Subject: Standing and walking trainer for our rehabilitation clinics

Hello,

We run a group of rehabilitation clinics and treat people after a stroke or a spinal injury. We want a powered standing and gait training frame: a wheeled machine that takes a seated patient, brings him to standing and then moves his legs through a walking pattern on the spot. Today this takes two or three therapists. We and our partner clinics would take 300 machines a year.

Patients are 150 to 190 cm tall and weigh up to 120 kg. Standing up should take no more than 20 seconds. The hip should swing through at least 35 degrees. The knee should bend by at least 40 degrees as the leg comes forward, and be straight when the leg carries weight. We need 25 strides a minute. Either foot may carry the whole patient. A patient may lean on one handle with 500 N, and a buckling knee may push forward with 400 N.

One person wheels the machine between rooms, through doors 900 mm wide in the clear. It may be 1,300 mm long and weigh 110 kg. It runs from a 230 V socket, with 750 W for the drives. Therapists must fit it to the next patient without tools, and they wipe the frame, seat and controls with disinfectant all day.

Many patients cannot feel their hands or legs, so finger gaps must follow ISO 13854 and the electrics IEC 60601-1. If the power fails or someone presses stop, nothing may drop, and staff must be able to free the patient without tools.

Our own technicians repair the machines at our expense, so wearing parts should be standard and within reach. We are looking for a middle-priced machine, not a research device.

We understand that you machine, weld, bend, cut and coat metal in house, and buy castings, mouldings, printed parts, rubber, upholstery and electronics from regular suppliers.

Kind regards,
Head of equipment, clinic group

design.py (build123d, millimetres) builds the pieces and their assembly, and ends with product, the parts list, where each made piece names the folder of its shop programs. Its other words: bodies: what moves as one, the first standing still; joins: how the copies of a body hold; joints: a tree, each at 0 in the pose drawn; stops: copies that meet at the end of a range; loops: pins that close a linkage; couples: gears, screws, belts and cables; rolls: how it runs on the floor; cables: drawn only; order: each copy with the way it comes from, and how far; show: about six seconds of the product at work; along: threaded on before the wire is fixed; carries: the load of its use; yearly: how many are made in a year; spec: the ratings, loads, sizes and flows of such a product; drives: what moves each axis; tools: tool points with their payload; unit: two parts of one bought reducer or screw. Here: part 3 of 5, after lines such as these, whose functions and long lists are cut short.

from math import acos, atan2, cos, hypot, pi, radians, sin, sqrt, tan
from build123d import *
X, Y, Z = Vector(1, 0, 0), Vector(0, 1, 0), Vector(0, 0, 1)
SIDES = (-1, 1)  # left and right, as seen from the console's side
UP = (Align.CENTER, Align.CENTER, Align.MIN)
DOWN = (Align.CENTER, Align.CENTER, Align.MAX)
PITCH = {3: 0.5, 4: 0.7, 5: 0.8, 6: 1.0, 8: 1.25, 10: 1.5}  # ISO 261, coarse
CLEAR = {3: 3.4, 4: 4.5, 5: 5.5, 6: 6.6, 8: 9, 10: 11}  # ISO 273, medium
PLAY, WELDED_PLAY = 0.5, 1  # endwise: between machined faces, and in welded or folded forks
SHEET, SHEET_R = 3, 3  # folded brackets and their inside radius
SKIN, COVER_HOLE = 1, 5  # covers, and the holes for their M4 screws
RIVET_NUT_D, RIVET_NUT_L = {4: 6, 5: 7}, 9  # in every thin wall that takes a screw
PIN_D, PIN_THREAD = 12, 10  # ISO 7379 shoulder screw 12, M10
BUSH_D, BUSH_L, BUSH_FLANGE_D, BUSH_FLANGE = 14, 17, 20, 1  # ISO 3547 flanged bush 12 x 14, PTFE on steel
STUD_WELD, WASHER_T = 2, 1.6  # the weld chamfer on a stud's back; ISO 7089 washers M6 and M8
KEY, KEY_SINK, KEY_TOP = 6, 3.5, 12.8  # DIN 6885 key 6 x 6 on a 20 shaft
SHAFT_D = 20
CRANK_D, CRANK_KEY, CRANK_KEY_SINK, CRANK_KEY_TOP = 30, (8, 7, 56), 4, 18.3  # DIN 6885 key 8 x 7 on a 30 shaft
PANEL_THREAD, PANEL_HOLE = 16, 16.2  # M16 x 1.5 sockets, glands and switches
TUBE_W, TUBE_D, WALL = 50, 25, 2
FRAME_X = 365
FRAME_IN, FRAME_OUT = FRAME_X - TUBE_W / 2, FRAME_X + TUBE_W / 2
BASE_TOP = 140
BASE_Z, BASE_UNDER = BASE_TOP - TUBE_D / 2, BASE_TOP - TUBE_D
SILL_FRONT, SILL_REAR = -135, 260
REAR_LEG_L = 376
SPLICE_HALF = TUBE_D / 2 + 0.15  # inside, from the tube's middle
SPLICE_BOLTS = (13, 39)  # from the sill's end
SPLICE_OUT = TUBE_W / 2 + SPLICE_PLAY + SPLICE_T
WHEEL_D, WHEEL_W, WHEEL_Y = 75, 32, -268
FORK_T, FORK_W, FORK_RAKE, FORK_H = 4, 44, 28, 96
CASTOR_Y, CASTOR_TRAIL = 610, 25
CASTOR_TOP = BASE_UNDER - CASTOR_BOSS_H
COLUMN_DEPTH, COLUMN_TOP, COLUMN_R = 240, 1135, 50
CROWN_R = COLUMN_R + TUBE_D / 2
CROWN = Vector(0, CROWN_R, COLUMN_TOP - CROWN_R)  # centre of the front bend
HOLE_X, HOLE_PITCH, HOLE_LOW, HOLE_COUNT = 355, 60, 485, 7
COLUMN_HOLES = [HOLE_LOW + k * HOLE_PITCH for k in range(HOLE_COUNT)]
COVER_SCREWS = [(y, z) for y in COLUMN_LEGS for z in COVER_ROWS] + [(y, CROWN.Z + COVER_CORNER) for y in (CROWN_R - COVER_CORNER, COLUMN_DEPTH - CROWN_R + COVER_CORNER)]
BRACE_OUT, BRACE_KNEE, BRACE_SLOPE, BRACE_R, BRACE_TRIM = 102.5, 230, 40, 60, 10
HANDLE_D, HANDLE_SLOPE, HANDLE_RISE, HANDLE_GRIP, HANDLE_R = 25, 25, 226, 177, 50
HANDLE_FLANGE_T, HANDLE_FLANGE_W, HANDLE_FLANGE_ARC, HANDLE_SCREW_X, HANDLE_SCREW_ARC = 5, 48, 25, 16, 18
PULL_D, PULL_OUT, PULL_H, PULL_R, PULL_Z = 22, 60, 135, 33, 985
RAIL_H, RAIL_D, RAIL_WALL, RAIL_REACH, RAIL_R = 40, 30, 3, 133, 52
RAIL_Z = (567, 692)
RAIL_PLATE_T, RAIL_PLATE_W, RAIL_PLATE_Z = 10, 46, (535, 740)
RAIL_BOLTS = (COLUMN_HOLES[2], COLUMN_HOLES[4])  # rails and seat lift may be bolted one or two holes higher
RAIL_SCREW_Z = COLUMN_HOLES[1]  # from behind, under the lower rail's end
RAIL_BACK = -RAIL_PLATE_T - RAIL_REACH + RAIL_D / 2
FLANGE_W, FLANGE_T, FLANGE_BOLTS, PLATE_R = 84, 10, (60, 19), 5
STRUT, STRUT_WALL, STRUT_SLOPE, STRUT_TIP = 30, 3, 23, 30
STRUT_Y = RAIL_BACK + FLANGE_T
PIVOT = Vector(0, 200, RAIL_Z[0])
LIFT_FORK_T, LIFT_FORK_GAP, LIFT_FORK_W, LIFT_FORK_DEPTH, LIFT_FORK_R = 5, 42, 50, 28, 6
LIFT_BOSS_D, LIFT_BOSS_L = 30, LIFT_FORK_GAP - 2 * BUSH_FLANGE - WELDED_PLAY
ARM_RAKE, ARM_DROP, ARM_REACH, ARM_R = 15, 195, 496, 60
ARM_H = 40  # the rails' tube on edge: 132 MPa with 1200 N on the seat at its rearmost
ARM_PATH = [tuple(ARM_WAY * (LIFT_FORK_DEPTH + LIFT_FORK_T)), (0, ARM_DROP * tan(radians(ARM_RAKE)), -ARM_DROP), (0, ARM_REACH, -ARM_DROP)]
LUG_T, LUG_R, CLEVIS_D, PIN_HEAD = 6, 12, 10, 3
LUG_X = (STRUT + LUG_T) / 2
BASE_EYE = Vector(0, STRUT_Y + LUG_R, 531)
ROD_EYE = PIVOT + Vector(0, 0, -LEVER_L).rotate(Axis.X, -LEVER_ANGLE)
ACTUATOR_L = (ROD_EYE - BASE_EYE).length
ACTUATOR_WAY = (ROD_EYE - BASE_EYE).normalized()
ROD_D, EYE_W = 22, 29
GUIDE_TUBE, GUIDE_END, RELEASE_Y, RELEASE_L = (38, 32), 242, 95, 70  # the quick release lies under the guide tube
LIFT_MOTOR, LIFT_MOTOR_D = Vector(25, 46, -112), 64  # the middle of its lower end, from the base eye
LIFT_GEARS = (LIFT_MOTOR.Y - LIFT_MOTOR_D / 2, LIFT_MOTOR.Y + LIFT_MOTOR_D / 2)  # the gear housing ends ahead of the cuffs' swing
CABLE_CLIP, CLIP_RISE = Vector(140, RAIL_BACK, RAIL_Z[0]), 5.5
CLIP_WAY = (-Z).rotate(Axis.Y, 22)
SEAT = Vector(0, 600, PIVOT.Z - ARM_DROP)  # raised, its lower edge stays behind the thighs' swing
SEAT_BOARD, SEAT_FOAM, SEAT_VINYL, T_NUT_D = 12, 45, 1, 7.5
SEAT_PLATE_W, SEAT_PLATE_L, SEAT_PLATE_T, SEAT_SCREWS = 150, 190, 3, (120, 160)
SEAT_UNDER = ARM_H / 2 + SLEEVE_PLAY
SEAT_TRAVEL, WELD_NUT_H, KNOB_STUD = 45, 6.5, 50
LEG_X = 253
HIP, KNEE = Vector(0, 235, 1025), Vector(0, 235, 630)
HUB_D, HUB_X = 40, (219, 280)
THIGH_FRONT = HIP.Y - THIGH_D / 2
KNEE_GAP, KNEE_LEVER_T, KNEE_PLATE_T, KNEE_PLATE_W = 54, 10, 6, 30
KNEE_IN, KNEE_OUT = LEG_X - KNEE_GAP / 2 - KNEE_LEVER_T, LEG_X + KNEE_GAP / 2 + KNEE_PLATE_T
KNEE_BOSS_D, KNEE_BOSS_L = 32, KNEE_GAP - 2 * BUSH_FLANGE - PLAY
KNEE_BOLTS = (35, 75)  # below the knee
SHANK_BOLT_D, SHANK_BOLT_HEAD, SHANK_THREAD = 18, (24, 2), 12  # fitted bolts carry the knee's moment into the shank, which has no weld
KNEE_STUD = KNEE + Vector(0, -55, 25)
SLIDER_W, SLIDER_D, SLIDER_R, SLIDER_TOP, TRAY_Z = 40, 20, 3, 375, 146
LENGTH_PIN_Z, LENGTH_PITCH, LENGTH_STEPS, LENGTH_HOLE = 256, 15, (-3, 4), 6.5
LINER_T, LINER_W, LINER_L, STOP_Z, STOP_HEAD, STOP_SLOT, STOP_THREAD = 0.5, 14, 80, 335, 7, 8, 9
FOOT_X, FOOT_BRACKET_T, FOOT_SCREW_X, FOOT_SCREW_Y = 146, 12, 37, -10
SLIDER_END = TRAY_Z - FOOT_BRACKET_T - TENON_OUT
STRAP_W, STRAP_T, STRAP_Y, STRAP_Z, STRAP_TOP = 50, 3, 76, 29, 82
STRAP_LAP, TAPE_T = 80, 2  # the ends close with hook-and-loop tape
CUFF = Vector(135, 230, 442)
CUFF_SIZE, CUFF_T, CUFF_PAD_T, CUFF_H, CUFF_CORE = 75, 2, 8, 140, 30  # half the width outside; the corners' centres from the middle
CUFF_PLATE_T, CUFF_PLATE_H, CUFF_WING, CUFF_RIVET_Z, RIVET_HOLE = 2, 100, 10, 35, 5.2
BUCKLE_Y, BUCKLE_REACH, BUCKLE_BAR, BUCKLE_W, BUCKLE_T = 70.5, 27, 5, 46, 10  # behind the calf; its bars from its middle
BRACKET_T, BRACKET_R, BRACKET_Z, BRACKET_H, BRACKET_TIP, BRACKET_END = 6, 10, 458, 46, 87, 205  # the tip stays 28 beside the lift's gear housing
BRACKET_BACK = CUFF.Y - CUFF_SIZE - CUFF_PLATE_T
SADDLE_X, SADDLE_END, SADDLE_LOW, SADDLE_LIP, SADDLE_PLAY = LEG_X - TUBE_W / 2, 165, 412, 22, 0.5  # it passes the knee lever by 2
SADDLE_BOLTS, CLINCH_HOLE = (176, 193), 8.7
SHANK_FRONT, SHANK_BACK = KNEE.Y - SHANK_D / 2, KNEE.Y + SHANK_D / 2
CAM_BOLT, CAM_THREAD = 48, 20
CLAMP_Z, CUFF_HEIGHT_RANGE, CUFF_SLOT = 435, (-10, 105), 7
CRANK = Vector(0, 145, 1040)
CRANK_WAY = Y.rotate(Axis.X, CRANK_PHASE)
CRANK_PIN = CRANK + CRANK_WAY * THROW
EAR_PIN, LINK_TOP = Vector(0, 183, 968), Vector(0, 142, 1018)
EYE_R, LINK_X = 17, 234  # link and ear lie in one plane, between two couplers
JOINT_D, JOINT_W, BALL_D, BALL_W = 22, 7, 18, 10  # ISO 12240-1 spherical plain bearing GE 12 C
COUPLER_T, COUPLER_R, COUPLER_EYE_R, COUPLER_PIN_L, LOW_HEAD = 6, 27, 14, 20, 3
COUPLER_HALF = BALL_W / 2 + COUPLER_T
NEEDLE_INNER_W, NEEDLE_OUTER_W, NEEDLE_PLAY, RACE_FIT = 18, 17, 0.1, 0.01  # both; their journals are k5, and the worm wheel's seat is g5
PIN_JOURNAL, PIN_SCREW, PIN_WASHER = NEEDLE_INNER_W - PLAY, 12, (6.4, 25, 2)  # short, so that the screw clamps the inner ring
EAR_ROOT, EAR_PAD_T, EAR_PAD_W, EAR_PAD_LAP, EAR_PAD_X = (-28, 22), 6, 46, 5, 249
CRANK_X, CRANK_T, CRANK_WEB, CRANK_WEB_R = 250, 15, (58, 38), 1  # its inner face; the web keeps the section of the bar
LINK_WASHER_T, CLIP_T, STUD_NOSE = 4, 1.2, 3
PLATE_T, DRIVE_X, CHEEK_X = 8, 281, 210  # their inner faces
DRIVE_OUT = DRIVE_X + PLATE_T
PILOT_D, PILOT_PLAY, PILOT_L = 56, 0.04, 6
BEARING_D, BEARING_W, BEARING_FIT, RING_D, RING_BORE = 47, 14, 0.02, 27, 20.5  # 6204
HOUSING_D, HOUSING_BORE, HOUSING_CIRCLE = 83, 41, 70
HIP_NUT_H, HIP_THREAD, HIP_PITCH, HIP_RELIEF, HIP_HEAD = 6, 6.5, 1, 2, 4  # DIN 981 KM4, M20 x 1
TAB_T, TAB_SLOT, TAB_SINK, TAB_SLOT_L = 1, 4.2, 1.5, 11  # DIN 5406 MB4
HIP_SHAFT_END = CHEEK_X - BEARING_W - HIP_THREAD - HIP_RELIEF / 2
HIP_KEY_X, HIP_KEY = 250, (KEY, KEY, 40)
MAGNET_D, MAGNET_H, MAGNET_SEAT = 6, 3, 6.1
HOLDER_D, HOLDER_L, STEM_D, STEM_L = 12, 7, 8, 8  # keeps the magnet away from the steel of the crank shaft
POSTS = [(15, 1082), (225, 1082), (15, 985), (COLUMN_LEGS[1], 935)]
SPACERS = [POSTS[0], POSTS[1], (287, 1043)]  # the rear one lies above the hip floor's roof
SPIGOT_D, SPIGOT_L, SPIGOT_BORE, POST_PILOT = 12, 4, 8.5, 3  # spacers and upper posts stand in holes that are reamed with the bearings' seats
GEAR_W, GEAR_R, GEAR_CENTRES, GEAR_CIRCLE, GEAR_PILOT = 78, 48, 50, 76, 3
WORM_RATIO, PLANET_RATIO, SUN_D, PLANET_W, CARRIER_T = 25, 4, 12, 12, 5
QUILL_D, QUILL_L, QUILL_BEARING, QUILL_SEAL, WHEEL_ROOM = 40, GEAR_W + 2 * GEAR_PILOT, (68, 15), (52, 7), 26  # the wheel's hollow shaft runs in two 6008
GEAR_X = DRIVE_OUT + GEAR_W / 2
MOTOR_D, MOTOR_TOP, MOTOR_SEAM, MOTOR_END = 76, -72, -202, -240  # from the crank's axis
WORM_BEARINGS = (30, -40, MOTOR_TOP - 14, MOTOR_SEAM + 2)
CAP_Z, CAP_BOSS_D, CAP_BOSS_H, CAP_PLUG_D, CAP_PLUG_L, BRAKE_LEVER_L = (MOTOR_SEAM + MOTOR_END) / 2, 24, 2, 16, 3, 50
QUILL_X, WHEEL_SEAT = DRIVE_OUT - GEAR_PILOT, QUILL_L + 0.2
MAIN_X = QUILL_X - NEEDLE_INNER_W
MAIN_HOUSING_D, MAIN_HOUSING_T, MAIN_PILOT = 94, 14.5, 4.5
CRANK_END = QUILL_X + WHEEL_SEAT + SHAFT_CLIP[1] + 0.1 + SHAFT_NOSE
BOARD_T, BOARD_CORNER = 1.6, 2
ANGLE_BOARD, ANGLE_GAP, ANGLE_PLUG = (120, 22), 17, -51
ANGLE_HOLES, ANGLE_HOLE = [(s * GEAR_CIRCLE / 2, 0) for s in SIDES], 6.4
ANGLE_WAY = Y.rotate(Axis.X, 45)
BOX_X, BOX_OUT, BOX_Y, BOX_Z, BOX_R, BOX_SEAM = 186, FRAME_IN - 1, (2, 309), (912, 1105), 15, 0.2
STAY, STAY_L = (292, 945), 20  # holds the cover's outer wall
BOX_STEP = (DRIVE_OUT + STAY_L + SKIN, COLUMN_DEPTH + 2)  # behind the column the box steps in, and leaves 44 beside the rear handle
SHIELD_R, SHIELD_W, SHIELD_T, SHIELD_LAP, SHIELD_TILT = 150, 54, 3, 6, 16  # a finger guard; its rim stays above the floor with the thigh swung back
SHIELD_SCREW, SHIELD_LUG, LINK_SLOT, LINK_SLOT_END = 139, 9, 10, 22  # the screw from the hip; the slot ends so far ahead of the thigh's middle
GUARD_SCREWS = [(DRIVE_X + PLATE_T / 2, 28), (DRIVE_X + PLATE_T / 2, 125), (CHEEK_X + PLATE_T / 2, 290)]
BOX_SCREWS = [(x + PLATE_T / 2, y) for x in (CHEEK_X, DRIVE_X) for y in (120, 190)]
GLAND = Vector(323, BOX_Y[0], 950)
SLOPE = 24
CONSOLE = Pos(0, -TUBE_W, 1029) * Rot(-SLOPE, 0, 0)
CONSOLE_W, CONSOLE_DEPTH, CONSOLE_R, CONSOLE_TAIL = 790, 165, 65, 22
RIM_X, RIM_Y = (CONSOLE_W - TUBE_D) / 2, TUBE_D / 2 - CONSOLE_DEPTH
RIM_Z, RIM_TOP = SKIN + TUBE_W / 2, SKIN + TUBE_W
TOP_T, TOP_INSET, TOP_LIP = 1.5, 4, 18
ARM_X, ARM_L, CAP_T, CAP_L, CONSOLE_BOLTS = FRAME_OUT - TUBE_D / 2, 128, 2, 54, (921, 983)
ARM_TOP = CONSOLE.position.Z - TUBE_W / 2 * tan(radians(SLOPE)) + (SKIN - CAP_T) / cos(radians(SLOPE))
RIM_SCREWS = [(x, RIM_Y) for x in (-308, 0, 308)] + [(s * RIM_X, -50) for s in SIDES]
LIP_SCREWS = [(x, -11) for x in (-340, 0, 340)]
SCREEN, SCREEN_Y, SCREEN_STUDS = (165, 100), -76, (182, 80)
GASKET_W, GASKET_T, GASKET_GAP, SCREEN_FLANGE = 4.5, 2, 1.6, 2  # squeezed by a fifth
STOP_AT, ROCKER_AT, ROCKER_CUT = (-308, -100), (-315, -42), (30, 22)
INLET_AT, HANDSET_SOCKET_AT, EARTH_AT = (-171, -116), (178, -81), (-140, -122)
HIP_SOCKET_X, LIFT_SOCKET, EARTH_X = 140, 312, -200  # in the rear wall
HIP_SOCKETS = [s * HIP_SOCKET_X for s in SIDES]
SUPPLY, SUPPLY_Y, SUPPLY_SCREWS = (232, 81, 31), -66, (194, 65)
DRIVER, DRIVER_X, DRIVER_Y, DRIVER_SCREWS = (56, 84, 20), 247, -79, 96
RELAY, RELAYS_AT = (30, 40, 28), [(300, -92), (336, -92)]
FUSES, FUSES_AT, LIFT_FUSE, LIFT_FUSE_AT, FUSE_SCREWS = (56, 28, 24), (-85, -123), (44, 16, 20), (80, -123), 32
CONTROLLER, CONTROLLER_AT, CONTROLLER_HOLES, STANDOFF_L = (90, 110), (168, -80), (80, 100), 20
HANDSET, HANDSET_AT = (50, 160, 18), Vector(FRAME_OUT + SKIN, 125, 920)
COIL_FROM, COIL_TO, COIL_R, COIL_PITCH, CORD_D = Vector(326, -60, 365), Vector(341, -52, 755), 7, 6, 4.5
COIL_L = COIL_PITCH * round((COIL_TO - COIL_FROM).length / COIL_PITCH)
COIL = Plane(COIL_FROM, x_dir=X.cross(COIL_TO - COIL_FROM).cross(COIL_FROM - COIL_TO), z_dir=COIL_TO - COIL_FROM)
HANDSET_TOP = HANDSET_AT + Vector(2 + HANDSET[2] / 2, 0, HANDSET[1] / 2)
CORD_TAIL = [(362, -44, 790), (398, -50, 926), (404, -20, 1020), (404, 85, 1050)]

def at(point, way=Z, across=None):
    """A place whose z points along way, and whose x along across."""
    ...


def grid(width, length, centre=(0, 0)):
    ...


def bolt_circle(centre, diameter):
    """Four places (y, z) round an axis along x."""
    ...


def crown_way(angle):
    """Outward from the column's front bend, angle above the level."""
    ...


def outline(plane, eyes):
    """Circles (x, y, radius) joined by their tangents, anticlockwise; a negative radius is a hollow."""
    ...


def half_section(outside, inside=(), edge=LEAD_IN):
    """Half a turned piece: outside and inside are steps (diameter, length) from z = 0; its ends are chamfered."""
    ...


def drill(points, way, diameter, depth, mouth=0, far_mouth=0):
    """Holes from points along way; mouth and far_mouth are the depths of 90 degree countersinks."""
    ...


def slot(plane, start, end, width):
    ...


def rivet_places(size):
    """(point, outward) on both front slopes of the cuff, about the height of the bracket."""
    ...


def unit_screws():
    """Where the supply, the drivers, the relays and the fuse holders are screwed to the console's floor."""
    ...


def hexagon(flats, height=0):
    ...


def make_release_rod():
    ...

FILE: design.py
def make_release_lever(length):
    """It stands on its unit at z = 0, lies along x, and is pulled away from it."""
    with BuildPart() as lever:
        Box(14, 16, 16, align=UP)
        extrude(outline(Plane.XZ, [(0, 13, 5), (length, 20, 3)]), 6, both=True)
        with Locations(at((0, 0, 0), -Z)):
            add(make_release_rod())
    return lever.part


# Lift actuator: y runs from its base eye toward the rod's


def make_actuator_case():
    """Base eye, gear housing, guide tube, and the motor that hangs below."""
    front, rear = LIFT_GEARS
    with BuildPart() as case:
        with Locations(LIFT_MOTOR):
            Cylinder(LIFT_MOTOR_D / 2, -34 - LIFT_MOTOR.Z, align=UP)
            fillet(case.edges().sort_by(Axis.Z)[0], 5)
            Cone(7, 11, 8, align=DOWN)
        with BuildSketch(Plane.XZ.offset(-front)):
            with Locations((19, -8.5)):
                RectangleRounded(80, 51, 6)
        extrude(amount=rear - front, dir=Y)
        extrude(outline(Plane.YZ, [(0, 0, LUG_R), (front, -LUG_R, 0), (front, LUG_R, 0)]), EYE_W / 2, both=True)
        with BuildSketch(Plane.XZ.offset(-rear)):
            RectangleRounded(*GUIDE_TUBE, 7)
        extrude(amount=GUIDE_END - rear, dir=Y)
        drill([(-EYE_W / 2, 0, 0)], X, CLEVIS_D, EYE_W)
        drill([(0, 55, 0)], Y, ROD_D + 0.2, 190)
        with Locations((0, RELEASE_Y, -GUIDE_TUBE[1] / 2)):
            add(make_release_rod(), mode=Mode.SUBTRACT)
        extrude(hexagon(5, LIFT_MOTOR.Z - 8).moved(Pos(LIFT_MOTOR.X, LIFT_MOTOR.Y)), 7, mode=Mode.SUBTRACT)  # for a key, in service
    return case.part

def make_actuator_rod():
    with BuildPart() as rod:
        with Locations(at((0, 60, 0), Y)):
            Cylinder(ROD_D / 2, ACTUATOR_L - 60, align=UP)
        with Locations((0, ACTUATOR_L, 0)):
            Cylinder(LUG_R, EYE_W, rotation=(0, 90, 0))
        drill([(-EYE_W / 2, ACTUATOR_L, 0)], X, CLEVIS_D, EYE_W)
    return rod.part


# Electrics: panel parts bear on z = 0 and point into the panel toward -z


def make_panel_part(inside, *outside, size=PANEL_THREAD):
    """A socket or switch with a thread of that size; outside is steps (diameter, length)."""
    with BuildPart() as part:
        revolve(half_section(list(outside)), Axis.Z)
        Cylinder(size / 2, 10, align=DOWN)
        Cylinder(size / 2 - 1, inside, align=DOWN)
    return part.part


def make_angled_plug(diameter, reach, leg, tilt, nose=12):
    """It sits on a socket's nose, and its lead leaves toward x, tilted up."""
    with BuildPart() as plug:
        with Locations((0, 0, 3)):
            Cylinder(diameter / 2, reach + diameter / 2 - 3, align=UP)
        fillet(plug.edges().sort_by(Axis.Z)[-1], 3)
        with Locations(at((0, 0, reach), X.rotate(Axis.Y, -tilt))):
            Cylinder(0.35 * diameter, leg, align=UP)
        drill([(0, 0, 3)], Z, nose, 7)
        with Locations((0, nose / 2, 3)):
            Box(2, 2, 7, align=UP, mode=Mode.SUBTRACT)  # keyway
    return plug.part


def make_inlet_cap():
    """It hangs under the inlet on its tether."""
    with BuildPart() as cap:
        with Locations(at((0, -16, 44), Y)):
            Cylinder(13, 10)
        fillet(cap.edges().filter_by(GeomType.CIRCLE), 3)
        with Locations((0, 0, 16)):
            Cylinder(12.5, 4, align=UP)
        extrude(slot(Plane.YZ, (-11.5, 18), (-16, 36), 2), 3, both=True)
        drill([(0, 0, 0)], Z, 19.4, 22)
    return cap.part


def make_stop_knob():
    with BuildPart() as knob:
        Cone(10, 14, 6, align=UP)
        with Locations((0, 0, 6)):
            Cylinder(14, 8, align=UP)
        fillet(knob.edges().sort_by(Axis.Z)[-1], 3)
    return knob.part


def make_rocker_body():
    width, depth = ROCKER_CUT
    with BuildPart() as body:
        Box(width + 3, depth + 4, 3, align=UP)
        Box(width - 0.3, depth - 0.3, 22, align=DOWN)
        for s in SIDES:
            extrude(outline(Plane.XZ, [(s * (width / 2 - 1), -TOP_T, 0), (s * (width / 2 - 1), -12, 0), (s * (width / 2 + 0.4), -TOP_T, 0)][::s]), 4, both=True)
    return body.part


def make_rocker():
    with BuildPart() as rocker:
        extrude(outline(Plane.XZ, [(-12, 0, 0), (12, 0, 0), (11, 6, 0), (0, 3, 0), (-12, 2, 0)]), 9, both=True)
    return rocker.part


def make_screen_frame():
    """The underside of the console's top is z = 0."""
    with BuildPart() as frame:
        with BuildSketch(Plane.XY.offset(TOP_T)):
            RectangleRounded(*SCREEN, 1)
        extrude(amount=-14)
        with BuildSketch(Plane.XY.offset(-GASKET_GAP)):
            RectangleRounded(SCREEN_STUDS[0] + 10, SCREEN[1] + 3 * GASKET_W, 3)
        extrude(amount=-SCREEN_FLANGE)
        with Locations(*grid(*SCREEN_STUDS)):
            Cylinder(7 / 2, GASKET_GAP, align=DOWN)
            Hole(CLEAR[3] / 2)
        with Locations((0, 0, TOP_T)):
            Box(154, 86, 1, align=DOWN, mode=Mode.SUBTRACT)
    return frame.part


def make_screen_gasket():
    with BuildPart() as gasket:
        with BuildSketch():
            RectangleRounded(SCREEN[0] + 2 * GASKET_W, SCREEN[1] + 2 * GASKET_W, GASKET_W)
            RectangleRounded(*SCREEN, 1, mode=Mode.SUBTRACT)
        extrude(amount=GASKET_T)
    return gasket.part


def make_block(size, holes=()):
    """A unit in a plain case, with M3 threads underneath."""
    with BuildPart() as block:
        Box(*size, align=UP)
        if holes:
            drill([(x, y, 0) for x, y in holes], Z, 3, 6)
    return block.part


def make_servo_driver():
    width, length, high = DRIVER
    with BuildPart() as driver:
        Box(width, length, high, align=UP)
        Box(width, DRIVER_SCREWS + 12, 5, align=UP)
        drill([(0, s * DRIVER_SCREWS / 2, 0) for s in SIDES], Z, 3, 5)
    return driver.part


def make_hand_control():
    width, length, thick = HANDSET
    with BuildPart() as handset:
        with BuildSketch():
            RectangleRounded(width, length, 10)
        extrude(amount=thick)
        fillet(handset.edges().filter_by(Axis.Z, reverse=True), 3)
        with Locations((0, 16, thick)):
            with GridLocations(22, 20, 2, 5):
                Cylinder(6.5, 0.6, align=UP)
        drill([(0, length / 2 - 10, thick)], -Z, 2, 0.5)  # lamp
    return handset.part


def make_holder():
    width, length, thick = HANDSET
    with BuildPart() as holder:
        with Locations((0, -length / 2 - 2, 0)):
            Box(width + 5, length - 25, thick + 5, align=(Align.CENTER, Align.MIN, Align.MIN))
        with Locations((0, 0, 2)):
            Box(width + 1, length, thick + 1, align=UP, mode=Mode.SUBTRACT)
            Box(width - 6, length, 2 * thick, align=UP, mode=Mode.SUBTRACT)
        with Locations((0, -15, 2)):
            Box(2 * width, 90, 2 * thick, align=UP, mode=Mode.SUBTRACT)
    return holder.part


def make_coiled_cord():
    with BuildPart() as cord:
        with BuildLine() as coil:
            Helix(COIL_PITCH, COIL_L, COIL_R)
        with BuildSketch(Plane(coil.line @ 0, z_dir=coil.line % 0)):
            Circle(CORD_D / 2)
        sweep(path=coil.line, is_frenet=True)
    return cord.part


def make_cord_tail():
    """From the coil's upper end, which is its origin, to the hand control."""
    start = COIL.from_local_coords((COIL_R, 0, COIL_L))
    leaving = COIL.y_dir * 2 * pi * COIL_R + COIL.z_dir * COIL_PITCH
    with BuildPart() as tail:
        with BuildLine() as run:
            Spline(*[Vector(p) - start for p in (start, *CORD_TAIL, HANDSET_TOP)], tangents=(leaving, -Z))
        with BuildSketch(Plane((0, 0, 0), z_dir=leaving)):
            Circle(CORD_D / 2)
        sweep(path=run.line)
    return tail.part


# Where every copy stands. Pieces that both sides have are listed left first


def flip(vector, side):
    vector = Vector(vector)
    return Vector(side * vector.X, vector.Y, vector.Z)


def both(x, point):
    """Upright on both sides, x from the middle."""
    return [Pos(side * x, Vector(point).Y, Vector(point).Z) for side in SIDES]


def pair(points, way, across=None):
    """Places on the right, and their mirror images on the left."""
    return [at(flip(p, side), flip(way, side), across and flip(across, side)) for side in SIDES for p in points]


def faces(x, points, half, across=None):
    """On both sides, places that look away from x, half to either side of it."""
    return [at(flip(Vector(p) + X * (x + s * half), side), X * s * side, across) for side in SIDES for p in points for s in SIDES]


def along_x(x, points):
    return [(x, p.Y, p.Z) if isinstance(p, Vector) else (x, *p) for p in points]


def in_console(points, height, way=Z, across=None):
    return [CONSOLE * at((x, y, height), way, across) for x, y in points]


def in_rear_wall(xs, y=0, way=Y):
    return [CONSOLE * at((x, y, RIM_Z), way, -Z) for x in xs]


def on_gear(*places):
    return [gear * place for gear in both(GEAR_X, CRANK) for place in places]


def on_motor(*heights):
    return on_gear(*[Pos(0, -GEAR_CENTRES, z) for z in heights])


def on_crown(radius):
    """Where the handles' screws stand."""
    ways = [crown_way(HANDLE_SLOPE + s * HANDLE_SCREW_ARC) for s in SIDES]
    return [at(CROWN + way * radius + X * (side * FRAME_X + s * HANDLE_SCREW_X), way) for side in SIDES for way in ways for s in SIDES]


def flat_pair(x, point):
    """A flat piece serves the left side upside down."""
    return [place * turn for place, turn in zip(both(x, point), (Rot(0, 180, 0), Pos()))]


AXLE, CASTOR = Vector(0, WHEEL_Y, WHEEL_D / 2), Vector(0, CASTOR_Y, CASTOR_TOP)
CASTOR_AXLE = Vector(0, CASTOR_Y + CASTOR_TRAIL, WHEEL_D / 2)
SPLICE_HOLES = [(SILL_FRONT - y, BASE_Z) for y in SPLICE_BOLTS] + [(SILL_REAR + y, BASE_Z) for y in SPLICE_BOLTS]
HANDLE_WAY = crown_way(HANDLE_SLOPE)
HANDLE_FOOT = CROWN + X * FRAME_X + HANDLE_WAY * (CROWN_R + HANDLE_FLANGE_T)
FLANGE_HOLES = [hole for z in RAIL_Z for hole in grid(*FLANGE_BOLTS, (0, z))]
ACTUATOR = at(BASE_EYE, X.cross(ACTUATOR_WAY), X)
SEAT_TOP = SEAT + Z * (SEAT_UNDER + SEAT_PLATE_T)
BEARING_OUT, BEARING_IN = DRIVE_OUT + BEARING_W, CHEEK_X - BEARING_W
ANGLE_SCREWS = [CRANK + ANGLE_WAY * x for x, _ in ANGLE_HOLES]
ANGLE_BACK = DRIVE_OUT + GEAR_W + ANGLE_GAP + BOARD_T
KEY_FLOOR = SHAFT_D / 2 - KEY_SINK
KNEE_HOLES = [KNEE - Z * z for z in KNEE_BOLTS]
LINK_END = LINK_X + BALL_W / 2
SOLE = Vector(0, KNEE.Y, TRAY_Z + SHEET)
CUFF_MIDDLE = Vector(0, CUFF.Y, BRACKET_Z)
COUPLERS, COUPLER_EYES = ("Coupler", "Counter coupler"), [EAR_PIN, LINK_TOP]
EARTH_WASHER_T = 0.5
FLOOR_SOCKETS = [INLET_AT, HANDSET_SOCKET_AT]
COIL_ENDS = [COIL.from_local_coords((COIL_R, 0, z)) for z in (0, COIL_L)]

PLACES = {
    "Sill": both(FRAME_X, (0, SILL_FRONT, BASE_Z)),
    "Splice": [at((side * FRAME_X, y, BASE_Z), Z, X * s) for side in SIDES for s, y in zip(SIDES, (SILL_FRONT, SILL_REAR))],
    "Splice tie": both(FRAME_X, (0, SILL_REAR, BASE_Z - SPLICE_HALF)),
    "Bow": [Pos(0, SILL_FRONT, BASE_Z)],
    "Fork plate": [Pos(AXLE + X * side * (FRAME_X + s * (TUBE_W + FORK_T) / 2)) for side in SIDES for s in SIDES],
    "Front wheel": pair(along_x(FRAME_X, [AXLE]), X),
    "Wheel sleeve": pair(along_x(FRAME_IN, [AXLE]), X),
    "Axle bolt": pair(along_x(FRAME_OUT + FORK_T, [AXLE]), X),
    "Axle nut": pair(along_x(FRAME_IN - FORK_T, [AXLE]), -X),
    "Splice bolt": pair(along_x(FRAME_X + SPLICE_OUT, SPLICE_HOLES), X),
    "Splice nut": pair(along_x(FRAME_X - SPLICE_OUT, SPLICE_HOLES), -X),
    "Bow sleeve": pair(along_x(FRAME_IN, SPLICE_HOLES[:2]), X),
    "Leg sleeve": pair(along_x(FRAME_IN, SPLICE_HOLES[2:]), X),
    "Rear leg": both(FRAME_X, (0, SILL_REAR, BASE_Z)),
    "Leg plug": pair([(FRAME_X, SILL_REAR + REAR_LEG_L, BASE_Z)], Y, X),
    **{name: both(FRAME_X, CASTOR) for name in ("Castor boss", "Castor stem", "Castor body", "Castor pedal")},
    "Castor wheels": pair(along_x(FRAME_X, [CASTOR_AXLE]), X),
    "Left column": [Pos(-FRAME_X, 0, BASE_TOP)],
    "Right column": [Pos(FRAME_X, 0, BASE_TOP)],
    "Brace": both(FRAME_X, (0, -BRACE_OUT, BASE_TOP)),
    "Column sleeve": pair([(HOLE_X, 0, z) for z in COLUMN_HOLES], Y),
    "Console sleeve": pair([(ARM_X, 0, z) for z in CONSOLE_BOLTS], Y),
    "Column cover": both(FRAME_OUT + SKIN / 2, (0, 0, BASE_TOP)),
    "Cover nut": pair(along_x(FRAME_OUT, COVER_SCREWS), X),
    "Cover screw": pair(along_x(FRAME_OUT + SKIN, COVER_SCREWS), X),
    "Rear handle": both(FRAME_X, (0, COLUMN_DEPTH, PULL_Z)),
    "Handle flange": pair([CROWN + X * FRAME_X], HANDLE_WAY, X),
    "Grab handle": pair([HANDLE_FOOT], HANDLE_WAY, -X),
    "Handle plug": pair([HANDLE_FOOT + HANDLE_WAY * HANDLE_RISE - X * HANDLE_GRIP], -X),
    "Handle nut": on_crown(CROWN_R - 0.1),
    "Handle screw": on_crown(CROWN_R + HANDLE_FLANGE_T),
    "Rail": [Pos(0, -RAIL_PLATE_T, z) for z in RAIL_Z],
    "Rail sleeve": [at((x, RAIL_BACK, z), -Y) for x, z in FLANGE_HOLES],
    "Rail plate": pair([(FRAME_X, -RAIL_PLATE_T / 2, RAIL_PLATE_Z[0])], Z, X),
    "Rail bolt": pair([(HOLE_X, -RAIL_PLATE_T, z) for z in RAIL_BOLTS], -Y),
    "Rail nut": pair([(HOLE_X, TUBE_D, z) for z in RAIL_BOLTS], Y),
    "Rail washer": pair([(HOLE_X, TUBE_D, RAIL_SCREW_Z)], Y),
    "Rail screw": pair([(HOLE_X, TUBE_D + WASHER_T, RAIL_SCREW_Z)], Y),
    "Cable clip": [at(CABLE_CLIP, Y, CLIP_WAY)],
    "Strut flange": [Pos(0, STRUT_Y, z) for z in RAIL_Z],
    "Flange bolt": [at((x, RAIL_BACK - RAIL_D, z), -Y) for x, z in FLANGE_HOLES],
    "Flange nut": [at((x, STRUT_Y, z), Y, Z) for x, z in FLANGE_HOLES],
    "Lower strut": [Pos(0, STRUT_Y, RAIL_Z[0])],
    "Upper strut": [Pos(0, STRUT_Y, RAIL_Z[1]) * Rot(-STRUT_SLOPE, 0, 0)],
    "Lift boss": [at(PIVOT - X * LIFT_BOSS_L / 2, X)],
    "Lift bush": pair(along_x(LIFT_BOSS_L / 2, [PIVOT]), X),
    "Base lug": both(LUG_X, BASE_EYE),
    "Lift fork": [Pos(PIVOT) * Rot(ARM_RAKE, 0, 0)],
    "Lift arm": [Pos(PIVOT)],
    "Arm lug": [place * Rot(ARM_RAKE, 0, 0) for place in both(LUG_X, PIVOT)],
    "Arm plug": [at(PIVOT + Vector(ARM_PATH[-1]), Y, X)],
    "Lift pin": [at(PIVOT - X * (LIFT_FORK_GAP / 2 + LIFT_FORK_T + PIN_HEAD), X)],
    "Lift clip": [at(PIVOT + X * (LIFT_FORK_GAP / 2 + LIFT_FORK_T + WELDED_PLAY), X, Z)],
    "Clevis pin": [at(eye - X * (STRUT / 2 + LUG_T + PIN_HEAD), X) for eye in (BASE_EYE, ROD_EYE)],
    "Clevis clip": [at(eye + X * (STRUT / 2 + LUG_T + WELDED_PLAY), X, way) for eye, way in ((BASE_EYE, Y), (ROD_EYE, Z))],
    **{name: [ACTUATOR] for name in ("Actuator case", "Actuator rod")},
    "Lift release": [ACTUATOR * at((0, RELEASE_Y, -GUIDE_TUBE[1] / 2), -Z, Y)],
    "Seat sleeve": [Pos(SEAT)],
    "Seat nut": [at(SEAT - Z * (ARM_H / 2 + SHEET), -Z)],
    "Star knob": [at(SEAT + Z * (ARM_H / 2 - STRUT_WALL - KNOB_STUD), -Z)],
    "Seat plate": [Pos(SEAT + Z * SEAT_UNDER)],
    "Seat board": [Pos(SEAT_TOP)],
    "Seat foam": [Pos(SEAT_TOP + Z * SEAT_BOARD)],
    "Seat cover": [Pos(SEAT_TOP)],
    "T-nut": [Pos(SEAT_TOP + Vector(x, y, SEAT_BOARD)) for x, y in grid(*SEAT_SCREWS)],
    "Seat washer": [at(SEAT + Vector(x, y, SEAT_UNDER), -Z) for x, y in grid(*SEAT_SCREWS)],
    "Seat screw": [at(SEAT + Vector(x, y, SEAT_UNDER - WASHER_T), -Z) for x, y in grid(*SEAT_SCREWS)],
    "Post": pair(along_x(DRIVE_OUT, POSTS[2:3]), X),
    "Rear post": pair(along_x(DRIVE_OUT, POSTS[3:]), X, Z),
    "Pilot post": pair(along_x(DRIVE_OUT - POST_PILOT, POSTS[:2]), X),
    "Left drive plate": both(DRIVE_X + PLATE_T / 2, HIP)[:1],
    "Right drive plate": both(DRIVE_X + PLATE_T / 2, HIP)[1:],
    "Cheek plate": both(CHEEK_X + PLATE_T / 2, HIP),
    "Plate spacer": pair(along_x(CHEEK_X + PLATE_T - SPIGOT_L, SPACERS[:1]), X),
    "Hip spacer": pair(along_x(CHEEK_X + PLATE_T - SPIGOT_L, SPACERS[1:]), X),
    "Spacer bolt": pair(along_x(CHEEK_X, SPACERS), -X),
    "Spacer nut": pair(along_x(DRIVE_OUT, SPACERS[2:]), X),
    "Front post screw": pair(along_x(DRIVE_X, POSTS[2:3]), -X),
    "Rear post screw": pair(along_x(DRIVE_X, POSTS[3:]), -X),
    "Bearing housing": faces((CHEEK_X + DRIVE_OUT) / 2, [HIP], (DRIVE_OUT - CHEEK_X) / 2 - PILOT_L, Z),
    **{name: faces((CHEEK_X + DRIVE_OUT) / 2, [HIP], (DRIVE_OUT - CHEEK_X) / 2) for name in ("Hip bearing outer", "Hip bearing inner")},
    "Cheek housing screw": pair(along_x(BEARING_IN, bolt_circle(HIP, HOUSING_CIRCLE)), -X),
    "Drive housing screw": pair(along_x(BEARING_OUT, bolt_circle(HIP, HOUSING_CIRCLE)), X),
    "Hip shaft": pair(along_x(HIP_SHAFT_END, [HIP]), X, Z),
    "Hip key": pair(along_x(HIP_KEY_X, [HIP + Z * KEY_FLOOR]), Z, X),
    "Hip ring": pair([HIP + X * CHEEK_X, HIP + X * HUB_X[1]], X),
    "Tab washer": pair(along_x(BEARING_IN, [HIP]), -X, Z),
    "Hip nut": pair(along_x(BEARING_IN - TAB_T, [HIP]), -X, Z),
    "Magnet holder": pair(along_x(CRANK_END - STEM_L, [CRANK]), X),
    "Magnet": pair(along_x(CRANK_END + HOLDER_L - MAGNET_H, [CRANK]), X),
    "Angle board": pair(along_x(ANGLE_BACK, [CRANK]), -X, ANGLE_WAY),
    "Board spacer": pair(along_x(DRIVE_OUT + GEAR_W, ANGLE_SCREWS), X),
    "Angle screw": pair(along_x(ANGLE_BACK, ANGLE_SCREWS), X),
    "Gear case": on_gear(Pos()),
    "Worm wheel": on_gear(at((0, 0, 0), X, -CRANK_WAY)),
    "Wheel bearing": faces(GEAR_X, [CRANK], WHEEL_ROOM / 2),
    "Output seal": faces(GEAR_X, [CRANK], 31),
    "Worm": on_motor(0),
    "Planet carrier": on_motor(MOTOR_TOP + PLANET_W),
    "Worm bearing": on_motor(*WORM_BEARINGS),
    "Input seal": on_motor(-52),
    "Motor rotor": on_motor(0),
    "Motor stator": on_motor(MOTOR_SEAM),
    "Motor brake": on_motor(MOTOR_SEAM - 20),
    "Hall board": on_motor(MOTOR_SEAM - 20 - BOARD_T),
    "Motor cap": on_motor(MOTOR_END),
    "Cap plug": on_gear(*[at((s * (MOTOR_D / 2 + CAP_BOSS_H), -GEAR_CENTRES, CAP_Z), s * X, Y) for s in SIDES]),
    "Brake lever": on_gear(at((0, MOTOR_D / 2 - GEAR_CENTRES, CAP_Z), Y, Z)),  # behind the motor
    "Crank housing": pair(along_x(DRIVE_X - MAIN_HOUSING_T, [CRANK]), X, Z),
    "Main bearing outer": pair(along_x(MAIN_X + (NEEDLE_INNER_W - NEEDLE_OUTER_W) / 2, [CRANK]), X),
    "Main bearing inner": pair(along_x(MAIN_X, [CRANK]), X),
    "Gear screw": pair(along_x(DRIVE_X - MAIN_HOUSING_T, bolt_circle(CRANK, GEAR_CIRCLE)), -X),
    "Crank shaft": pair(along_x(CRANK_X, [CRANK]), X, -CRANK_WAY),
    "Wheel key": pair(along_x(GEAR_X, [CRANK - CRANK_WAY * (CRANK_D / 2 - CRANK_KEY_SINK)]), -CRANK_WAY, X),
    "Shaft clip": pair(along_x(QUILL_X + WHEEL_SEAT, [CRANK]), X),
    "Crank washer": pair(along_x(LINK_X - NEEDLE_INNER_W / 2, [CRANK_PIN]), -X),
    "Crank screw": pair(along_x(LINK_X - NEEDLE_INNER_W / 2 - PIN_WASHER[2], [CRANK_PIN]), -X),
    **{name: [Pos(CRANK_PIN + X * (side * LINK_X + s * (BALL_W + COUPLER_T) / 2)) for side in SIDES] for s, name in zip(SIDES, COUPLERS)},
    "Crank bearing outer": pair(along_x(LINK_X - NEEDLE_OUTER_W / 2, [CRANK_PIN]), X),
    "Crank bearing inner": pair(along_x(LINK_X - NEEDLE_INNER_W / 2, [CRANK_PIN]), X),
    "Coupler pin": pair(along_x(LINK_X + COUPLER_HALF, COUPLER_EYES), X),
    "Coupler nut": pair(along_x(LINK_X - COUPLER_HALF, COUPLER_EYES), -X),
    "Link": pair(along_x(LINK_X, [LINK_TOP]), LINK_TOP - KNEE_STUD, X),
    "Link bearing outer": pair(along_x(LINK_X, [LINK_TOP, KNEE_STUD]), X),
    "Upper link bearing inner": pair(along_x(LINK_X, [LINK_TOP]), X),
    "Lower link bearing inner": pair(along_x(LINK_X, [KNEE_STUD]), X),
    "Left hip cover": [Pos(-BOX_OUT, 0, BOX_Z[0])],
    "Right hip cover": [Pos(BOX_OUT, 0, BOX_Z[0])],
    "Box stay": pair(along_x(DRIVE_OUT, [STAY]), X),
    "Stay screw": pair(along_x(BOX_STEP[0], [STAY]), X),
    "Box screw": pair([(x, y, BOX_Z[1]) for x, y in BOX_SCREWS], Z),
    "Left hip floor": [Pos(-DRIVE_X, 0, BOX_Z[0])],
    "Right hip floor": [Pos(DRIVE_X, 0, BOX_Z[0])],
    "Hip floor screw": pair([(x, y, BOX_Z[0]) for x, y in GUARD_SCREWS], -Z),
    "Left thigh shield": both(LEG_X, HIP)[:1],
    "Right thigh shield": both(LEG_X, HIP)[1:],
    "Shield screw": faces(LEG_X, [HIP - Z * SHIELD_SCREW], SHIELD_W / 2),
    "Gland": pair([GLAND], -Y),
    "Gland nut": pair([GLAND + Y * SKIN], Y),
    "Thigh": both(LEG_X, HIP),
    "Hip hub": pair(along_x(HUB_X[0], [HIP]), X, Z),
    "Ear pad": both(EAR_PAD_X, (0, THIGH_FRONT, EAR_PIN.Z + sum(EAR_ROOT) / 2)),
    "Thigh ear": both(LINK_X, EAR_PIN),
    "Ear bearing outer": pair(along_x(LINK_X, [EAR_PIN]), X),
    "Ear bearing inner": pair(along_x(LINK_X, [EAR_PIN]), X),
    "Knee boss": pair(along_x(LEG_X - KNEE_BOSS_L / 2, [KNEE]), X),
    "Knee bush": faces(LEG_X, [KNEE], KNEE_BOSS_L / 2),
    "Knee lever": both(KNEE_IN + KNEE_LEVER_T / 2, KNEE),
    "Knee plate": both(KNEE_OUT - KNEE_PLATE_T / 2, KNEE),
    "Shank ring": faces(LEG_X, KNEE_HOLES, TUBE_W / 2),
    "Knee pin": pair(along_x(KNEE_IN, [KNEE]), -X),
    "Knee washer": pair(along_x(KNEE_OUT, [KNEE]), X),
    "Knee nut": pair(along_x(KNEE_OUT + 2, [KNEE]), X),
    "Shank bolt": pair(along_x(KNEE_IN - SHANK_BOLT_HEAD[1], KNEE_HOLES), X),
    "Shank nut": pair(along_x(KNEE_OUT, KNEE_HOLES), X),
    "Knee stud": pair(along_x(KNEE_IN, [KNEE_STUD]), X),
    "Link washer": pair(along_x(LINK_END, [KNEE_STUD]), X),
    "Link nut": pair(along_x(LINK_END + LINK_WASHER_T, [KNEE_STUD]), X),
    "Shank": both(LEG_X, KNEE),
    "Slider": both(LEG_X, (0, KNEE.Y, SLIDER_END)),
    "Slider liner": faces(LEG_X, [(0, KNEE.Y, STOP_Z)], SLIDER_W / 2, Z),
    "Stop screw": faces(LEG_X, [(0, KNEE.Y, STOP_Z)], SLIDER_W / 2 + LINER_T),
    "Length pin": pair([(LEG_X, SHANK_BACK, LENGTH_PIN_Z)], Y, -Z),
    "Length nut": pair([(LEG_X, SHANK_FRONT, LENGTH_PIN_Z)], -Y),
    "Foot bracket": flat_pair(LEG_X, (0, KNEE.Y, TRAY_Z - FOOT_BRACKET_T / 2)),
    "Foot tray": both(FOOT_X, SOLE - Z * SHEET),
    "Toe wall": both(FOOT_X, SOLE),
    "Foot strap": both(FOOT_X, SOLE + Vector(0, STRAP_Y, -SHEET)),
    "Strap tape": both(FOOT_X, SOLE + Vector(0, STRAP_Y, STRAP_TOP - SHEET - STRAP_T - TAPE_T)),
    "Tray screw": pair([SOLE + Vector(FOOT_X + s * FOOT_SCREW_X, FOOT_SCREW_Y) for s in SIDES], Z),
    "Left cuff saddle": [Pos(-LEG_X, SHANK_FRONT, CLAMP_Z)],
    "Right cuff saddle": [Pos(LEG_X, SHANK_FRONT, CLAMP_Z)],
    "Clamp pad": pair([(LEG_X, SHANK_BACK, CLAMP_Z)], Y, X),
    "Cuff lever": pair([(LEG_X, SHANK_BACK + BRACKET_T, CLAMP_Z)], Y, -Z),
    "Cuff nut": pair([(LEG_X, SHANK_FRONT - BRACKET_T, CLAMP_Z)], -Y),
    "Cuff bracket": flat_pair(CUFF.X, (0, BRACKET_BACK, BRACKET_Z)),
    "Saddle bolt": pair([(SADDLE_X, y, BRACKET_Z) for y in SADDLE_BOLTS], -X),
    "Saddle nut": pair([(SADDLE_X + 2 * BRACKET_T, y, BRACKET_Z) for y in SADDLE_BOLTS], X, Z),
    "Cuff plate": both(CUFF.X, CUFF_MIDDLE),
    "Cuff stud": pair([CUFF_MIDDLE + Vector(CUFF.X, -CUFF_SIZE)], -Y),
    "Wing knob": [at((side * CUFF.X, BRACKET_BACK - BRACKET_T, BRACKET_Z), -Y, X.rotate(Axis.Y, turn)) for side, turn in zip(SIDES, (65, -25))],
    "Cuff": both(CUFF.X, CUFF),
    "Cuff pad": both(CUFF.X, CUFF),
    "Cuff rivet": [place * at(point, out) for place in both(CUFF.X, CUFF_MIDDLE) for point, out in rivet_places(CUFF_SIZE + CUFF_PLATE_T)],
    "Cuff strap": both(CUFF.X, CUFF),
    "Buckle strap": both(CUFF.X, CUFF),
    "Buckle": both(CUFF.X, CUFF + Y * BUCKLE_Y),
    "Buckle tongue": both(CUFF.X, CUFF + Y * BUCKLE_Y),
    "Console rim": in_console([(0, 0)], RIM_Z, Z, X),
    "Console top": [CONSOLE],
    "Console floor": [CONSOLE],

    "Rim plug": in_rear_wall([-RIM_X, RIM_X], CONSOLE_TAIL),
    "Console arm": both(ARM_X, (0, -TUBE_W / 2, ARM_TOP)),
    "Arm sleeve": pair([(ARM_X, 0, z) for z in CONSOLE_BOLTS], -Y),
    "Arm cap": [place * Pos(0, 0, -drop) * Rot(-SLOPE, 0, 0) * Pos(0, 0, -under) for place in both(ARM_X, (0, -TUBE_W / 2, ARM_TOP)) for drop, under in ((0, 0), (ARM_L, CAP_T))],
    "Console bolt": pair([(ARM_X, -TUBE_W, z) for z in CONSOLE_BOLTS], -Y),
    "Console nut": pair([(ARM_X, TUBE_D, z) for z in CONSOLE_BOLTS], Y, Z),
    "Floor nut": in_console(RIM_SCREWS + LIP_SCREWS, SKIN, -Z),
    "Floor screw": in_console(RIM_SCREWS + LIP_SCREWS, 0, -Z),
    "Screen frame": in_console([(0, SCREEN_Y)], RIM_TOP, Z, X),
    "Screen glass": in_console([(0, SCREEN_Y)], RIM_TOP + TOP_T - 1, Z, X),
    "Screen gasket": in_console([(0, SCREEN_Y)], RIM_TOP - GASKET_GAP, Z, X),
    "Screen stud": in_console(grid(*SCREEN_STUDS, (0, SCREEN_Y)), RIM_TOP + TOP_T, -Z),
    "Screen nut": in_console(grid(*SCREEN_STUDS, (0, SCREEN_Y)), RIM_TOP - GASKET_GAP - SCREEN_FLANGE, -Z),
    "Stop button": in_console([STOP_AT], RIM_TOP + TOP_T),
    "Stop knob": in_console([STOP_AT], RIM_TOP + TOP_T + 14),
    "Mains switch": in_console([ROCKER_AT], RIM_TOP + TOP_T, Z, X),
    "Rocker": in_console([ROCKER_AT], RIM_TOP + TOP_T + 3, Z, X),
    "Hip socket": in_rear_wall(HIP_SOCKETS),
    "Hip plug": [CONSOLE * at((x, 0, RIM_Z), Y, X * s) for s, x in zip(SIDES, HIP_SOCKETS)],
    "Socket nut": in_rear_wall(HIP_SOCKETS, -TOP_T, -Y),
    "Lift socket": in_rear_wall([LIFT_SOCKET]),
    "Lift plug": in_rear_wall([LIFT_SOCKET]),
    "Fuse holder": in_console([FUSES_AT], SKIN, Z, X),
    "Lift fuse holder": in_console([LIFT_FUSE_AT], SKIN, Z, X),
    **{name: in_console([INLET_AT], 0, -Z, X) for name in ("Mains inlet", "Inlet cap")},
    **{name: in_console([HANDSET_SOCKET_AT], 0, -Z, X) for name in ("Handset socket", "Handset plug")},
    "Top panel nut": in_console([STOP_AT], RIM_TOP, -Z) + in_rear_wall([LIFT_SOCKET], -TOP_T, -Y),
    "Floor panel nut": in_console(FLOOR_SOCKETS, SKIN),
    "Earth screw": in_console([EARTH_AT], 0, -Z) + in_rear_wall([EARTH_X]),
    "Earth washer": in_console([EARTH_AT], SKIN) + in_rear_wall([EARTH_X], -TOP_T, -Y),
    "Earth nut": in_console([EARTH_AT], SKIN + EARTH_WASHER_T) + in_rear_wall([EARTH_X], -TOP_T - EARTH_WASHER_T, -Y),
    "Power supply": in_console([(0, SUPPLY_Y)], SKIN, Z, X),
    "Servo driver": in_console([(side * DRIVER_X, DRIVER_Y) for side in SIDES], SKIN, Z, X),
    "Stop relay": in_console(RELAYS_AT, SKIN, Z, X),
    "Unit screw": in_console(unit_screws(), 0, -Z),
    "Standoff": in_console(grid(*CONTROLLER_HOLES, CONTROLLER_AT), 0),
    "Controller board": in_console([CONTROLLER_AT], STANDOFF_L, Z, X),
    "Board screw": in_console(grid(*CONTROLLER_HOLES, CONTROLLER_AT), STANDOFF_L + BOARD_T),
    "Handset holder": [at(HANDSET_AT, X, Y)],
    "Hand control": [at(HANDSET_AT + X * 2, X, Y)],
    "Coiled cord": [COIL.location],
    "Cord tail": [Pos(COIL_ENDS[1])],
}
SUPPLY_HOLES, RELAY_HOLES, FUSE_HOLES = [(0, 0), *grid(*SUPPLY_SCREWS)], [(0, s * RELAY[1] / 4) for s in SIDES], [(s * FUSE_SCREWS / 2, 0) for s in SIDES]


def copies(name, piece):
    return [place * piece for place in PLACES[name]]


# What is made and what is bought

S235, S355, DC01, C45 = "mild steel S235", "structural steel S355", "steel DC01", "steel C45"
PIN_STEEL, FREE_CUTTING = "alloy steel 42CrMo4", "free-cutting steel 11SMnPb30"
ALUMINIUM, ALUMINIUM_SHEET = "aluminium 6061-T6", "aluminium 5052-H32"
WHITE, ZINC, BLACK, RED = "#f4f2f4 paint", "zinc steel", "black plastic", "#c0182a plastic"
GEAR_MOTOR = "brushless motor 24 V 350 W 3000 rpm with planetary stage 4:1 and back-drivable worm gearbox 25:1, spring brake 24 V with release lever, and Hall sensors"
LIFT_ACTUATOR = "linear actuator 24 V 6 A, 6000 N, self-locking lead screw, with adjustable limit switches, end-of-stroke signal and damped quick release"
WHEEL, SWIVEL_CASTOR = "wheel 75 x 32 on ball bearings", "twin-wheel swivel castor 75 with brake, stem M10"
TOUCH_SCREEN, HAND_CONTROL = "7 inch touch screen 5 V 3 W, front IP65", "ten-key hand control 5 V with its coiled cord"
STOP_SWITCH, ROCKER_SWITCH = "latching emergency stop switch IP65, two normally closed contacts", "sealed two-pole rocker switch 250 V 16 A, IP65"
HIP_CONNECTOR, LIFT_CONNECTOR = "keyed angled M23 hybrid plug and socket, 3 x 30 A (45 A for 3 s) and 12 signals", "keyed angled plug and socket, 2 x 10 A and 2 signals"
HANDSET_CONNECTOR, MAINS_INLET = "keyed angled DIN plug and socket, 4 pins", "mains inlet socket 230 V 10 A, three pins, with cap"
JOINT_BEARING = "spherical plain bearing GE 12 C, 12 x 22 x 10, PTFE-lined"
PIN_BEARING, MAIN_BEARING = "sealed needle roller bearing NA 4904-2RS, 20 x 37 x 18", "sealed needle roller bearing NA 4906-2RS C3, 30 x 47 x 18"
BUCKLE = "side-release buckle for 38 webbing"


def made(folder, material=S235, finish=WHITE, **more):
    return {"folder": folder, "material": material, "finish": finish, **more}


def bought(name, finish=None, material=None, grams=None, **more):
    return {key: value for key, value in {"bought": name, "finish": finish, "material": material, "grams": grams, **more}.items() if value}


def thread(male, size, start, end, pitch=None, place=(0, 0)):
    return {"male": male, "d": size, "pitch": pitch or PITCH[size], "from": [*place, start], "to": [*place, end]}


def shoulder_screw(length, kind="shoulder screw ISO 7379"):
    return bought(f"{kind} 12 x {length}, M10", "blackened steel", PIN_STEEL, threads=[thread(True, PIN_THREAD, -length, -length - 16)])


def cam_lever():
    return bought(f"quick-release cam lever with bolt M6 x {CAM_BOLT}", "blackened steel", "steel", 45, threads=[thread(True, 6, CAM_THREAD - CAM_BOLT, -CAM_BOLT)])


def flanged_nut():
    return bought("flanged lock nut DIN 6926 M8", "blackened steel", "steel", threads=[thread(False, 8, 0, 9.2)])


def rivet_nut(size):
    return bought(f"blind rivet nut M{size}, flush head", ZINC, "steel", threads=[thread(False, size, 0, -RIVET_NUT_L)])


def bush():
    return bought(f"flanged plain bush 12 x {BUSH_D} x {BUSH_L}, PTFE on a steel back", "steel", "steel")


def panel_part(name, finish, grams, size=PANEL_THREAD):
    return bought(name, finish, "PBT-GF30 V0", grams, threads=[thread(True, size, 0, -10, 1.5)])


def unit(name, finish, grams, holes):
    return bought(name, finish, None, grams, threads=[thread(False, 3, 0, 5, place=hole) for hole in holes])


GEAR_THREADS = [{"male": False, "d": 6, "pitch": 1, "from": [s * GEAR_W / 2, y, z], "to": [s * (GEAR_W / 2 - 12), y, z]} for s in SIDES for y, z in bolt_circle(Vector(), GEAR_CIRCLE)]
PIECES = {
    "Sill": made("sill", S355),
    "Splice": made("splice", S355),
    "Splice tie": made("splice_tie", S355),
    "Bow": made("bow"),
    "Fork plate": made("fork_plate"),
    "Front wheel": bought(WHEEL, "black rubber", "TPU", 170),
    "Wheel sleeve": bought(WHEEL, ZINC, "steel", 40),
    "Axle bolt": bought("ISO7380 M10x70", ZINC),
    "Axle nut": bought("ISO7040 M10"),
    "Splice bolt": bought("ISO7380 M8x70", ZINC),
    "Splice nut": bought("ISO7040 M8"),
    "Bow sleeve": made("base_sleeve"),
    "Leg sleeve": made("base_sleeve"),
    "Rear leg": made("rear_leg", S355),
    "Leg plug": bought("ribbed tube plug 50 x 25", "white plastic", "LDPE"),
    "Castor boss": made("castor_boss"),
    "Castor stem": bought(SWIVEL_CASTOR, ZINC, "steel", 35, threads=[thread(True, 10, 0, 15)]),
    "Castor body": bought(SWIVEL_CASTOR, "light grey plastic", "PA6-GF30", 140),
    "Castor pedal": bought(SWIVEL_CASTOR, BLACK, "PA6-GF30", 20),
    "Castor wheels": bought(SWIVEL_CASTOR, "light grey plastic", "PA6", 190),
    "Left column": made("left_column", S355),
    "Right column": made("right_column", S355),
    "Brace": made("brace"),
    "Column sleeve": made("column_sleeve"),
    "Console sleeve": made("console_sleeve"),
    "Column cover": made("column_cover", ALUMINIUM_SHEET),
    "Cover nut": rivet_nut(4),
    "Cover screw": bought("ISO7380 M4x10", ZINC),
    "Rear handle": made("rear_handle"),
    "Handle flange": made("handle_flange", S355),
    "Grab handle": made("grab_handle", S355),
    "Handle plug": bought("ribbed tube plug 25", "white plastic", "LDPE"),
    "Handle nut": rivet_nut(5),
    "Handle screw": bought("ISO7380 M5x14", ZINC),
    "Rail": made("rail", S355),
    "Rail sleeve": made("rail_sleeve"),
    "Rail plate": made("rail_plate", S355),
    "Rail bolt": bought("ISO7380 M8x50", ZINC),
    "Rail nut": bought("ISO7040 M8"),
    "Rail washer": bought("ISO7089 M8"),
    "Rail screw": bought("ISO4762 M8x35"),
    "Cable clip": bought("self-adhesive cable clip for 6 mm", "white plastic", "PA6"),
    "Strut flange": made("strut_flange", S355),
    "Flange bolt": bought("ISO7380 M8x50", ZINC),
    "Flange nut": bought("ISO7040 M8"),
    "Lower strut": made("lower_strut", S355),
    "Upper strut": made("upper_strut", S355),
    "Lift boss": made("lift_boss"),
    "Lift bush": bush(),
    "Base lug": made("base_lug", S355),
    "Lift fork": made("lift_fork", S355),
    "Lift arm": made("lift_arm", S355),
    "Arm lug": made("arm_lug", S355),
    "Arm plug": bought("ribbed tube plug 40 x 30", BLACK, "LDPE"),
    "Lift pin": made("lift_pin", PIN_STEEL, ZINC),
    "Lift clip": bought("DIN6799 10"),
    "Clevis pin": made("clevis_pin", PIN_STEEL, ZINC),
    "Clevis clip": bought("DIN6799 8"),
    "Actuator case": bought(LIFT_ACTUATOR, "black plastic", "aluminium", 1900),
    "Actuator rod": bought(LIFT_ACTUATOR, "stainless steel", "steel", 550),
    "Lift release": bought(LIFT_ACTUATOR, RED, "PA6-GF30"),
    "Seat sleeve": made("seat_sleeve", S355),
    "Seat nut": bought("weld nut DIN 929 M8", WHITE, S235, threads=[thread(False, 8, 0, WELD_NUT_H)]),
    "Star knob": bought("star knob 60 with steel 8.8 stud M8 x 60, long dog point", BLACK, "PA6-GF30", 75, threads=[thread(True, 8, 0, -KNOB_STUD)]),
    "Seat plate": made("seat_plate"),
    "Seat board": made("seat_board", "plywood", "birch"),
    "Seat foam": made("seat_foam", "foam", "grey foam"),
    "Seat cover": made("seat_cover", "fabric", "#1b1b1d plastic"),
    "T-nut": bought("four-prong T-nut M6 x 11", ZINC, "steel", threads=[thread(False, 6, 1.5, -11)]),
    "Seat washer": bought("ISO7089 M6"),
    "Seat screw": bought("ISO7380 M6x16", ZINC),
    "Post": made("post"),
    "Rear post": made("rear_post", S355),
    "Pilot post": made("pilot_post"),
    "Left drive plate": made("left_drive_plate", S355, ZINC),
    "Right drive plate": made("right_drive_plate", S355, ZINC),
    "Cheek plate": made("cheek_plate", ALUMINIUM, "aluminium"),
    "Plate spacer": made("plate_spacer", ALUMINIUM, "aluminium"),
    "Hip spacer": made("hip_spacer", ALUMINIUM, "aluminium"),
    "Spacer bolt": bought("flanged socket cap screw M8 x 90, class 12.9", "blackened steel", "steel", threads=[thread(True, 8, -62, -90)]),
    "Spacer nut": flanged_nut(),
    "Front post screw": bought("ISO7380 M8x20", ZINC),
    "Rear post screw": bought("ISO10642 M8x20"),
    "Bearing housing": made("bearing_housing", ALUMINIUM, "aluminium"),
    "Hip bearing outer": bought("BEARING 6204"),
    "Hip bearing inner": bought("BEARING 6204"),
    "Cheek housing screw": bought("ISO7380 M6x20", ZINC),
    "Drive housing screw": bought("ISO7380 M6x20", ZINC),
    "Hip shaft": made("hip_shaft", C45, "blackened steel", threads=[thread(True, SHAFT_D, 0, HIP_THREAD, HIP_PITCH)]),
    "Hip key": bought("parallel key DIN 6885 A 6 x 6 x 40", "steel", "steel C45"),
    "Hip ring": made("hip_ring", FREE_CUTTING, ZINC),
    "Tab washer": bought("tab washer DIN 5406 MB4", "steel", "steel"),
    "Hip nut": bought("lock nut DIN 981 KM4, M20 x 1", "steel", "steel", threads=[thread(False, SHAFT_D, 0, HIP_NUT_H, HIP_PITCH)]),
    "Magnet holder": made("magnet_holder", ALUMINIUM, "aluminium"),
    "Magnet": bought("sensor magnet 6 x 3, NdFeB, magnetised across its diameter", "nickel", "steel", 0.6),
    "Angle board": made("angle_board", "FR4", "green plastic"),
    "Board spacer": bought("nylon spacer 6.2 x 12 x 17", "white plastic", "PA6"),
    "Angle screw": bought("ISO7380 M6x30", ZINC),
    "Gear case": bought(GEAR_MOTOR, "#8c8a88 paint", "aluminium", 1150, threads=GEAR_THREADS),
    "Worm wheel": bought(GEAR_MOTOR, "bronze", "bronze", 1000),
    "Wheel bearing": bought(GEAR_MOTOR, "steel", "steel", 190),
    "Output seal": bought(GEAR_MOTOR, "black rubber", "rubber NBR", 8),
    "Worm": bought(GEAR_MOTOR, "steel", "steel", 165),
    "Planet carrier": bought(GEAR_MOTOR, "steel", "steel", 65),
    "Worm bearing": bought(GEAR_MOTOR, "steel", "steel", 37),
    "Input seal": bought(GEAR_MOTOR, "black rubber", "rubber NBR", 5),
    "Motor rotor": bought(GEAR_MOTOR, "steel", "steel", 700),
    "Motor stator": bought(GEAR_MOTOR, "#7d7977 paint", "steel", 1800),
    "Motor brake": bought(GEAR_MOTOR, "blackened steel", "steel", 350),
    "Hall board": bought(GEAR_MOTOR, "green plastic", "FR4", 10),
    "Motor cap": bought(GEAR_MOTOR, "#7d7977 paint", "aluminium", 105),
    "Cap plug": bought(GEAR_MOTOR, BLACK, "PA6"),
    "Brake lever": bought(GEAR_MOTOR, RED, "PA6-GF30"),
    "Crank housing": made("crank_housing", ALUMINIUM, "aluminium"),
    "Main bearing outer": bought(MAIN_BEARING, "steel", "steel", 80),
    "Main bearing inner": bought(MAIN_BEARING, "steel", "steel", 36),
    "Gear screw": bought("ISO10642 M6x30"),
    "Crank shaft": made("crank_shaft", PIN_STEEL, "blackened steel"),
    "Wheel key": bought("parallel key DIN 6885 A 8 x 7 x 56", "steel", "steel C45"),
    "Shaft clip": bought("circlip DIN 471 30 x 1.5", "blackened steel", "spring steel", flexible=True),
    "Crank washer": bought("large washer 6.4 x 25 x 2", ZINC, "steel"),
    "Crank screw": bought("ISO7380 M6x12", ZINC),
    "Coupler": made("coupler", S355, ZINC),
    "Counter coupler": made("counter_coupler", S355, ZINC),
    "Crank bearing outer": bought(PIN_BEARING, "steel", "steel", 58),
    "Crank bearing inner": bought(PIN_BEARING, "steel", "steel", 25),
    "Coupler pin": shoulder_screw(COUPLER_PIN_L, "low-head shoulder screw"),
    "Coupler nut": bought("ISO7040 M10"),
    "Link": made("link", S355, set=True),
    "Link bearing outer": bought(JOINT_BEARING, "steel", "steel"),
    "Upper link bearing inner": bought(JOINT_BEARING, "steel", "steel"),
    "Lower link bearing inner": bought(JOINT_BEARING, "steel", "steel"),
    "Left hip cover": made("left_hip_cover", ALUMINIUM_SHEET),
    "Right hip cover": made("right_hip_cover", ALUMINIUM_SHEET),
    "Box stay": bought("hexagon standoff M4 x 20, male and female", ZINC, "steel", threads=[thread(True, 4, 0, -PLATE_T), thread(False, 4, STAY_L, STAY_L / 2)]),
    "Stay screw": bought("ISO7380 M4x8", ZINC),
    "Box screw": bought("ISO7380 M4x8", ZINC),
    "Left hip floor": made("left_hip_floor", ALUMINIUM_SHEET),
    "Right hip floor": made("right_hip_floor", ALUMINIUM_SHEET),
    "Hip floor screw": bought("ISO7380 M4x8", ZINC),
    "Left thigh shield": made("left_thigh_shield", "PA12", "white plastic"),
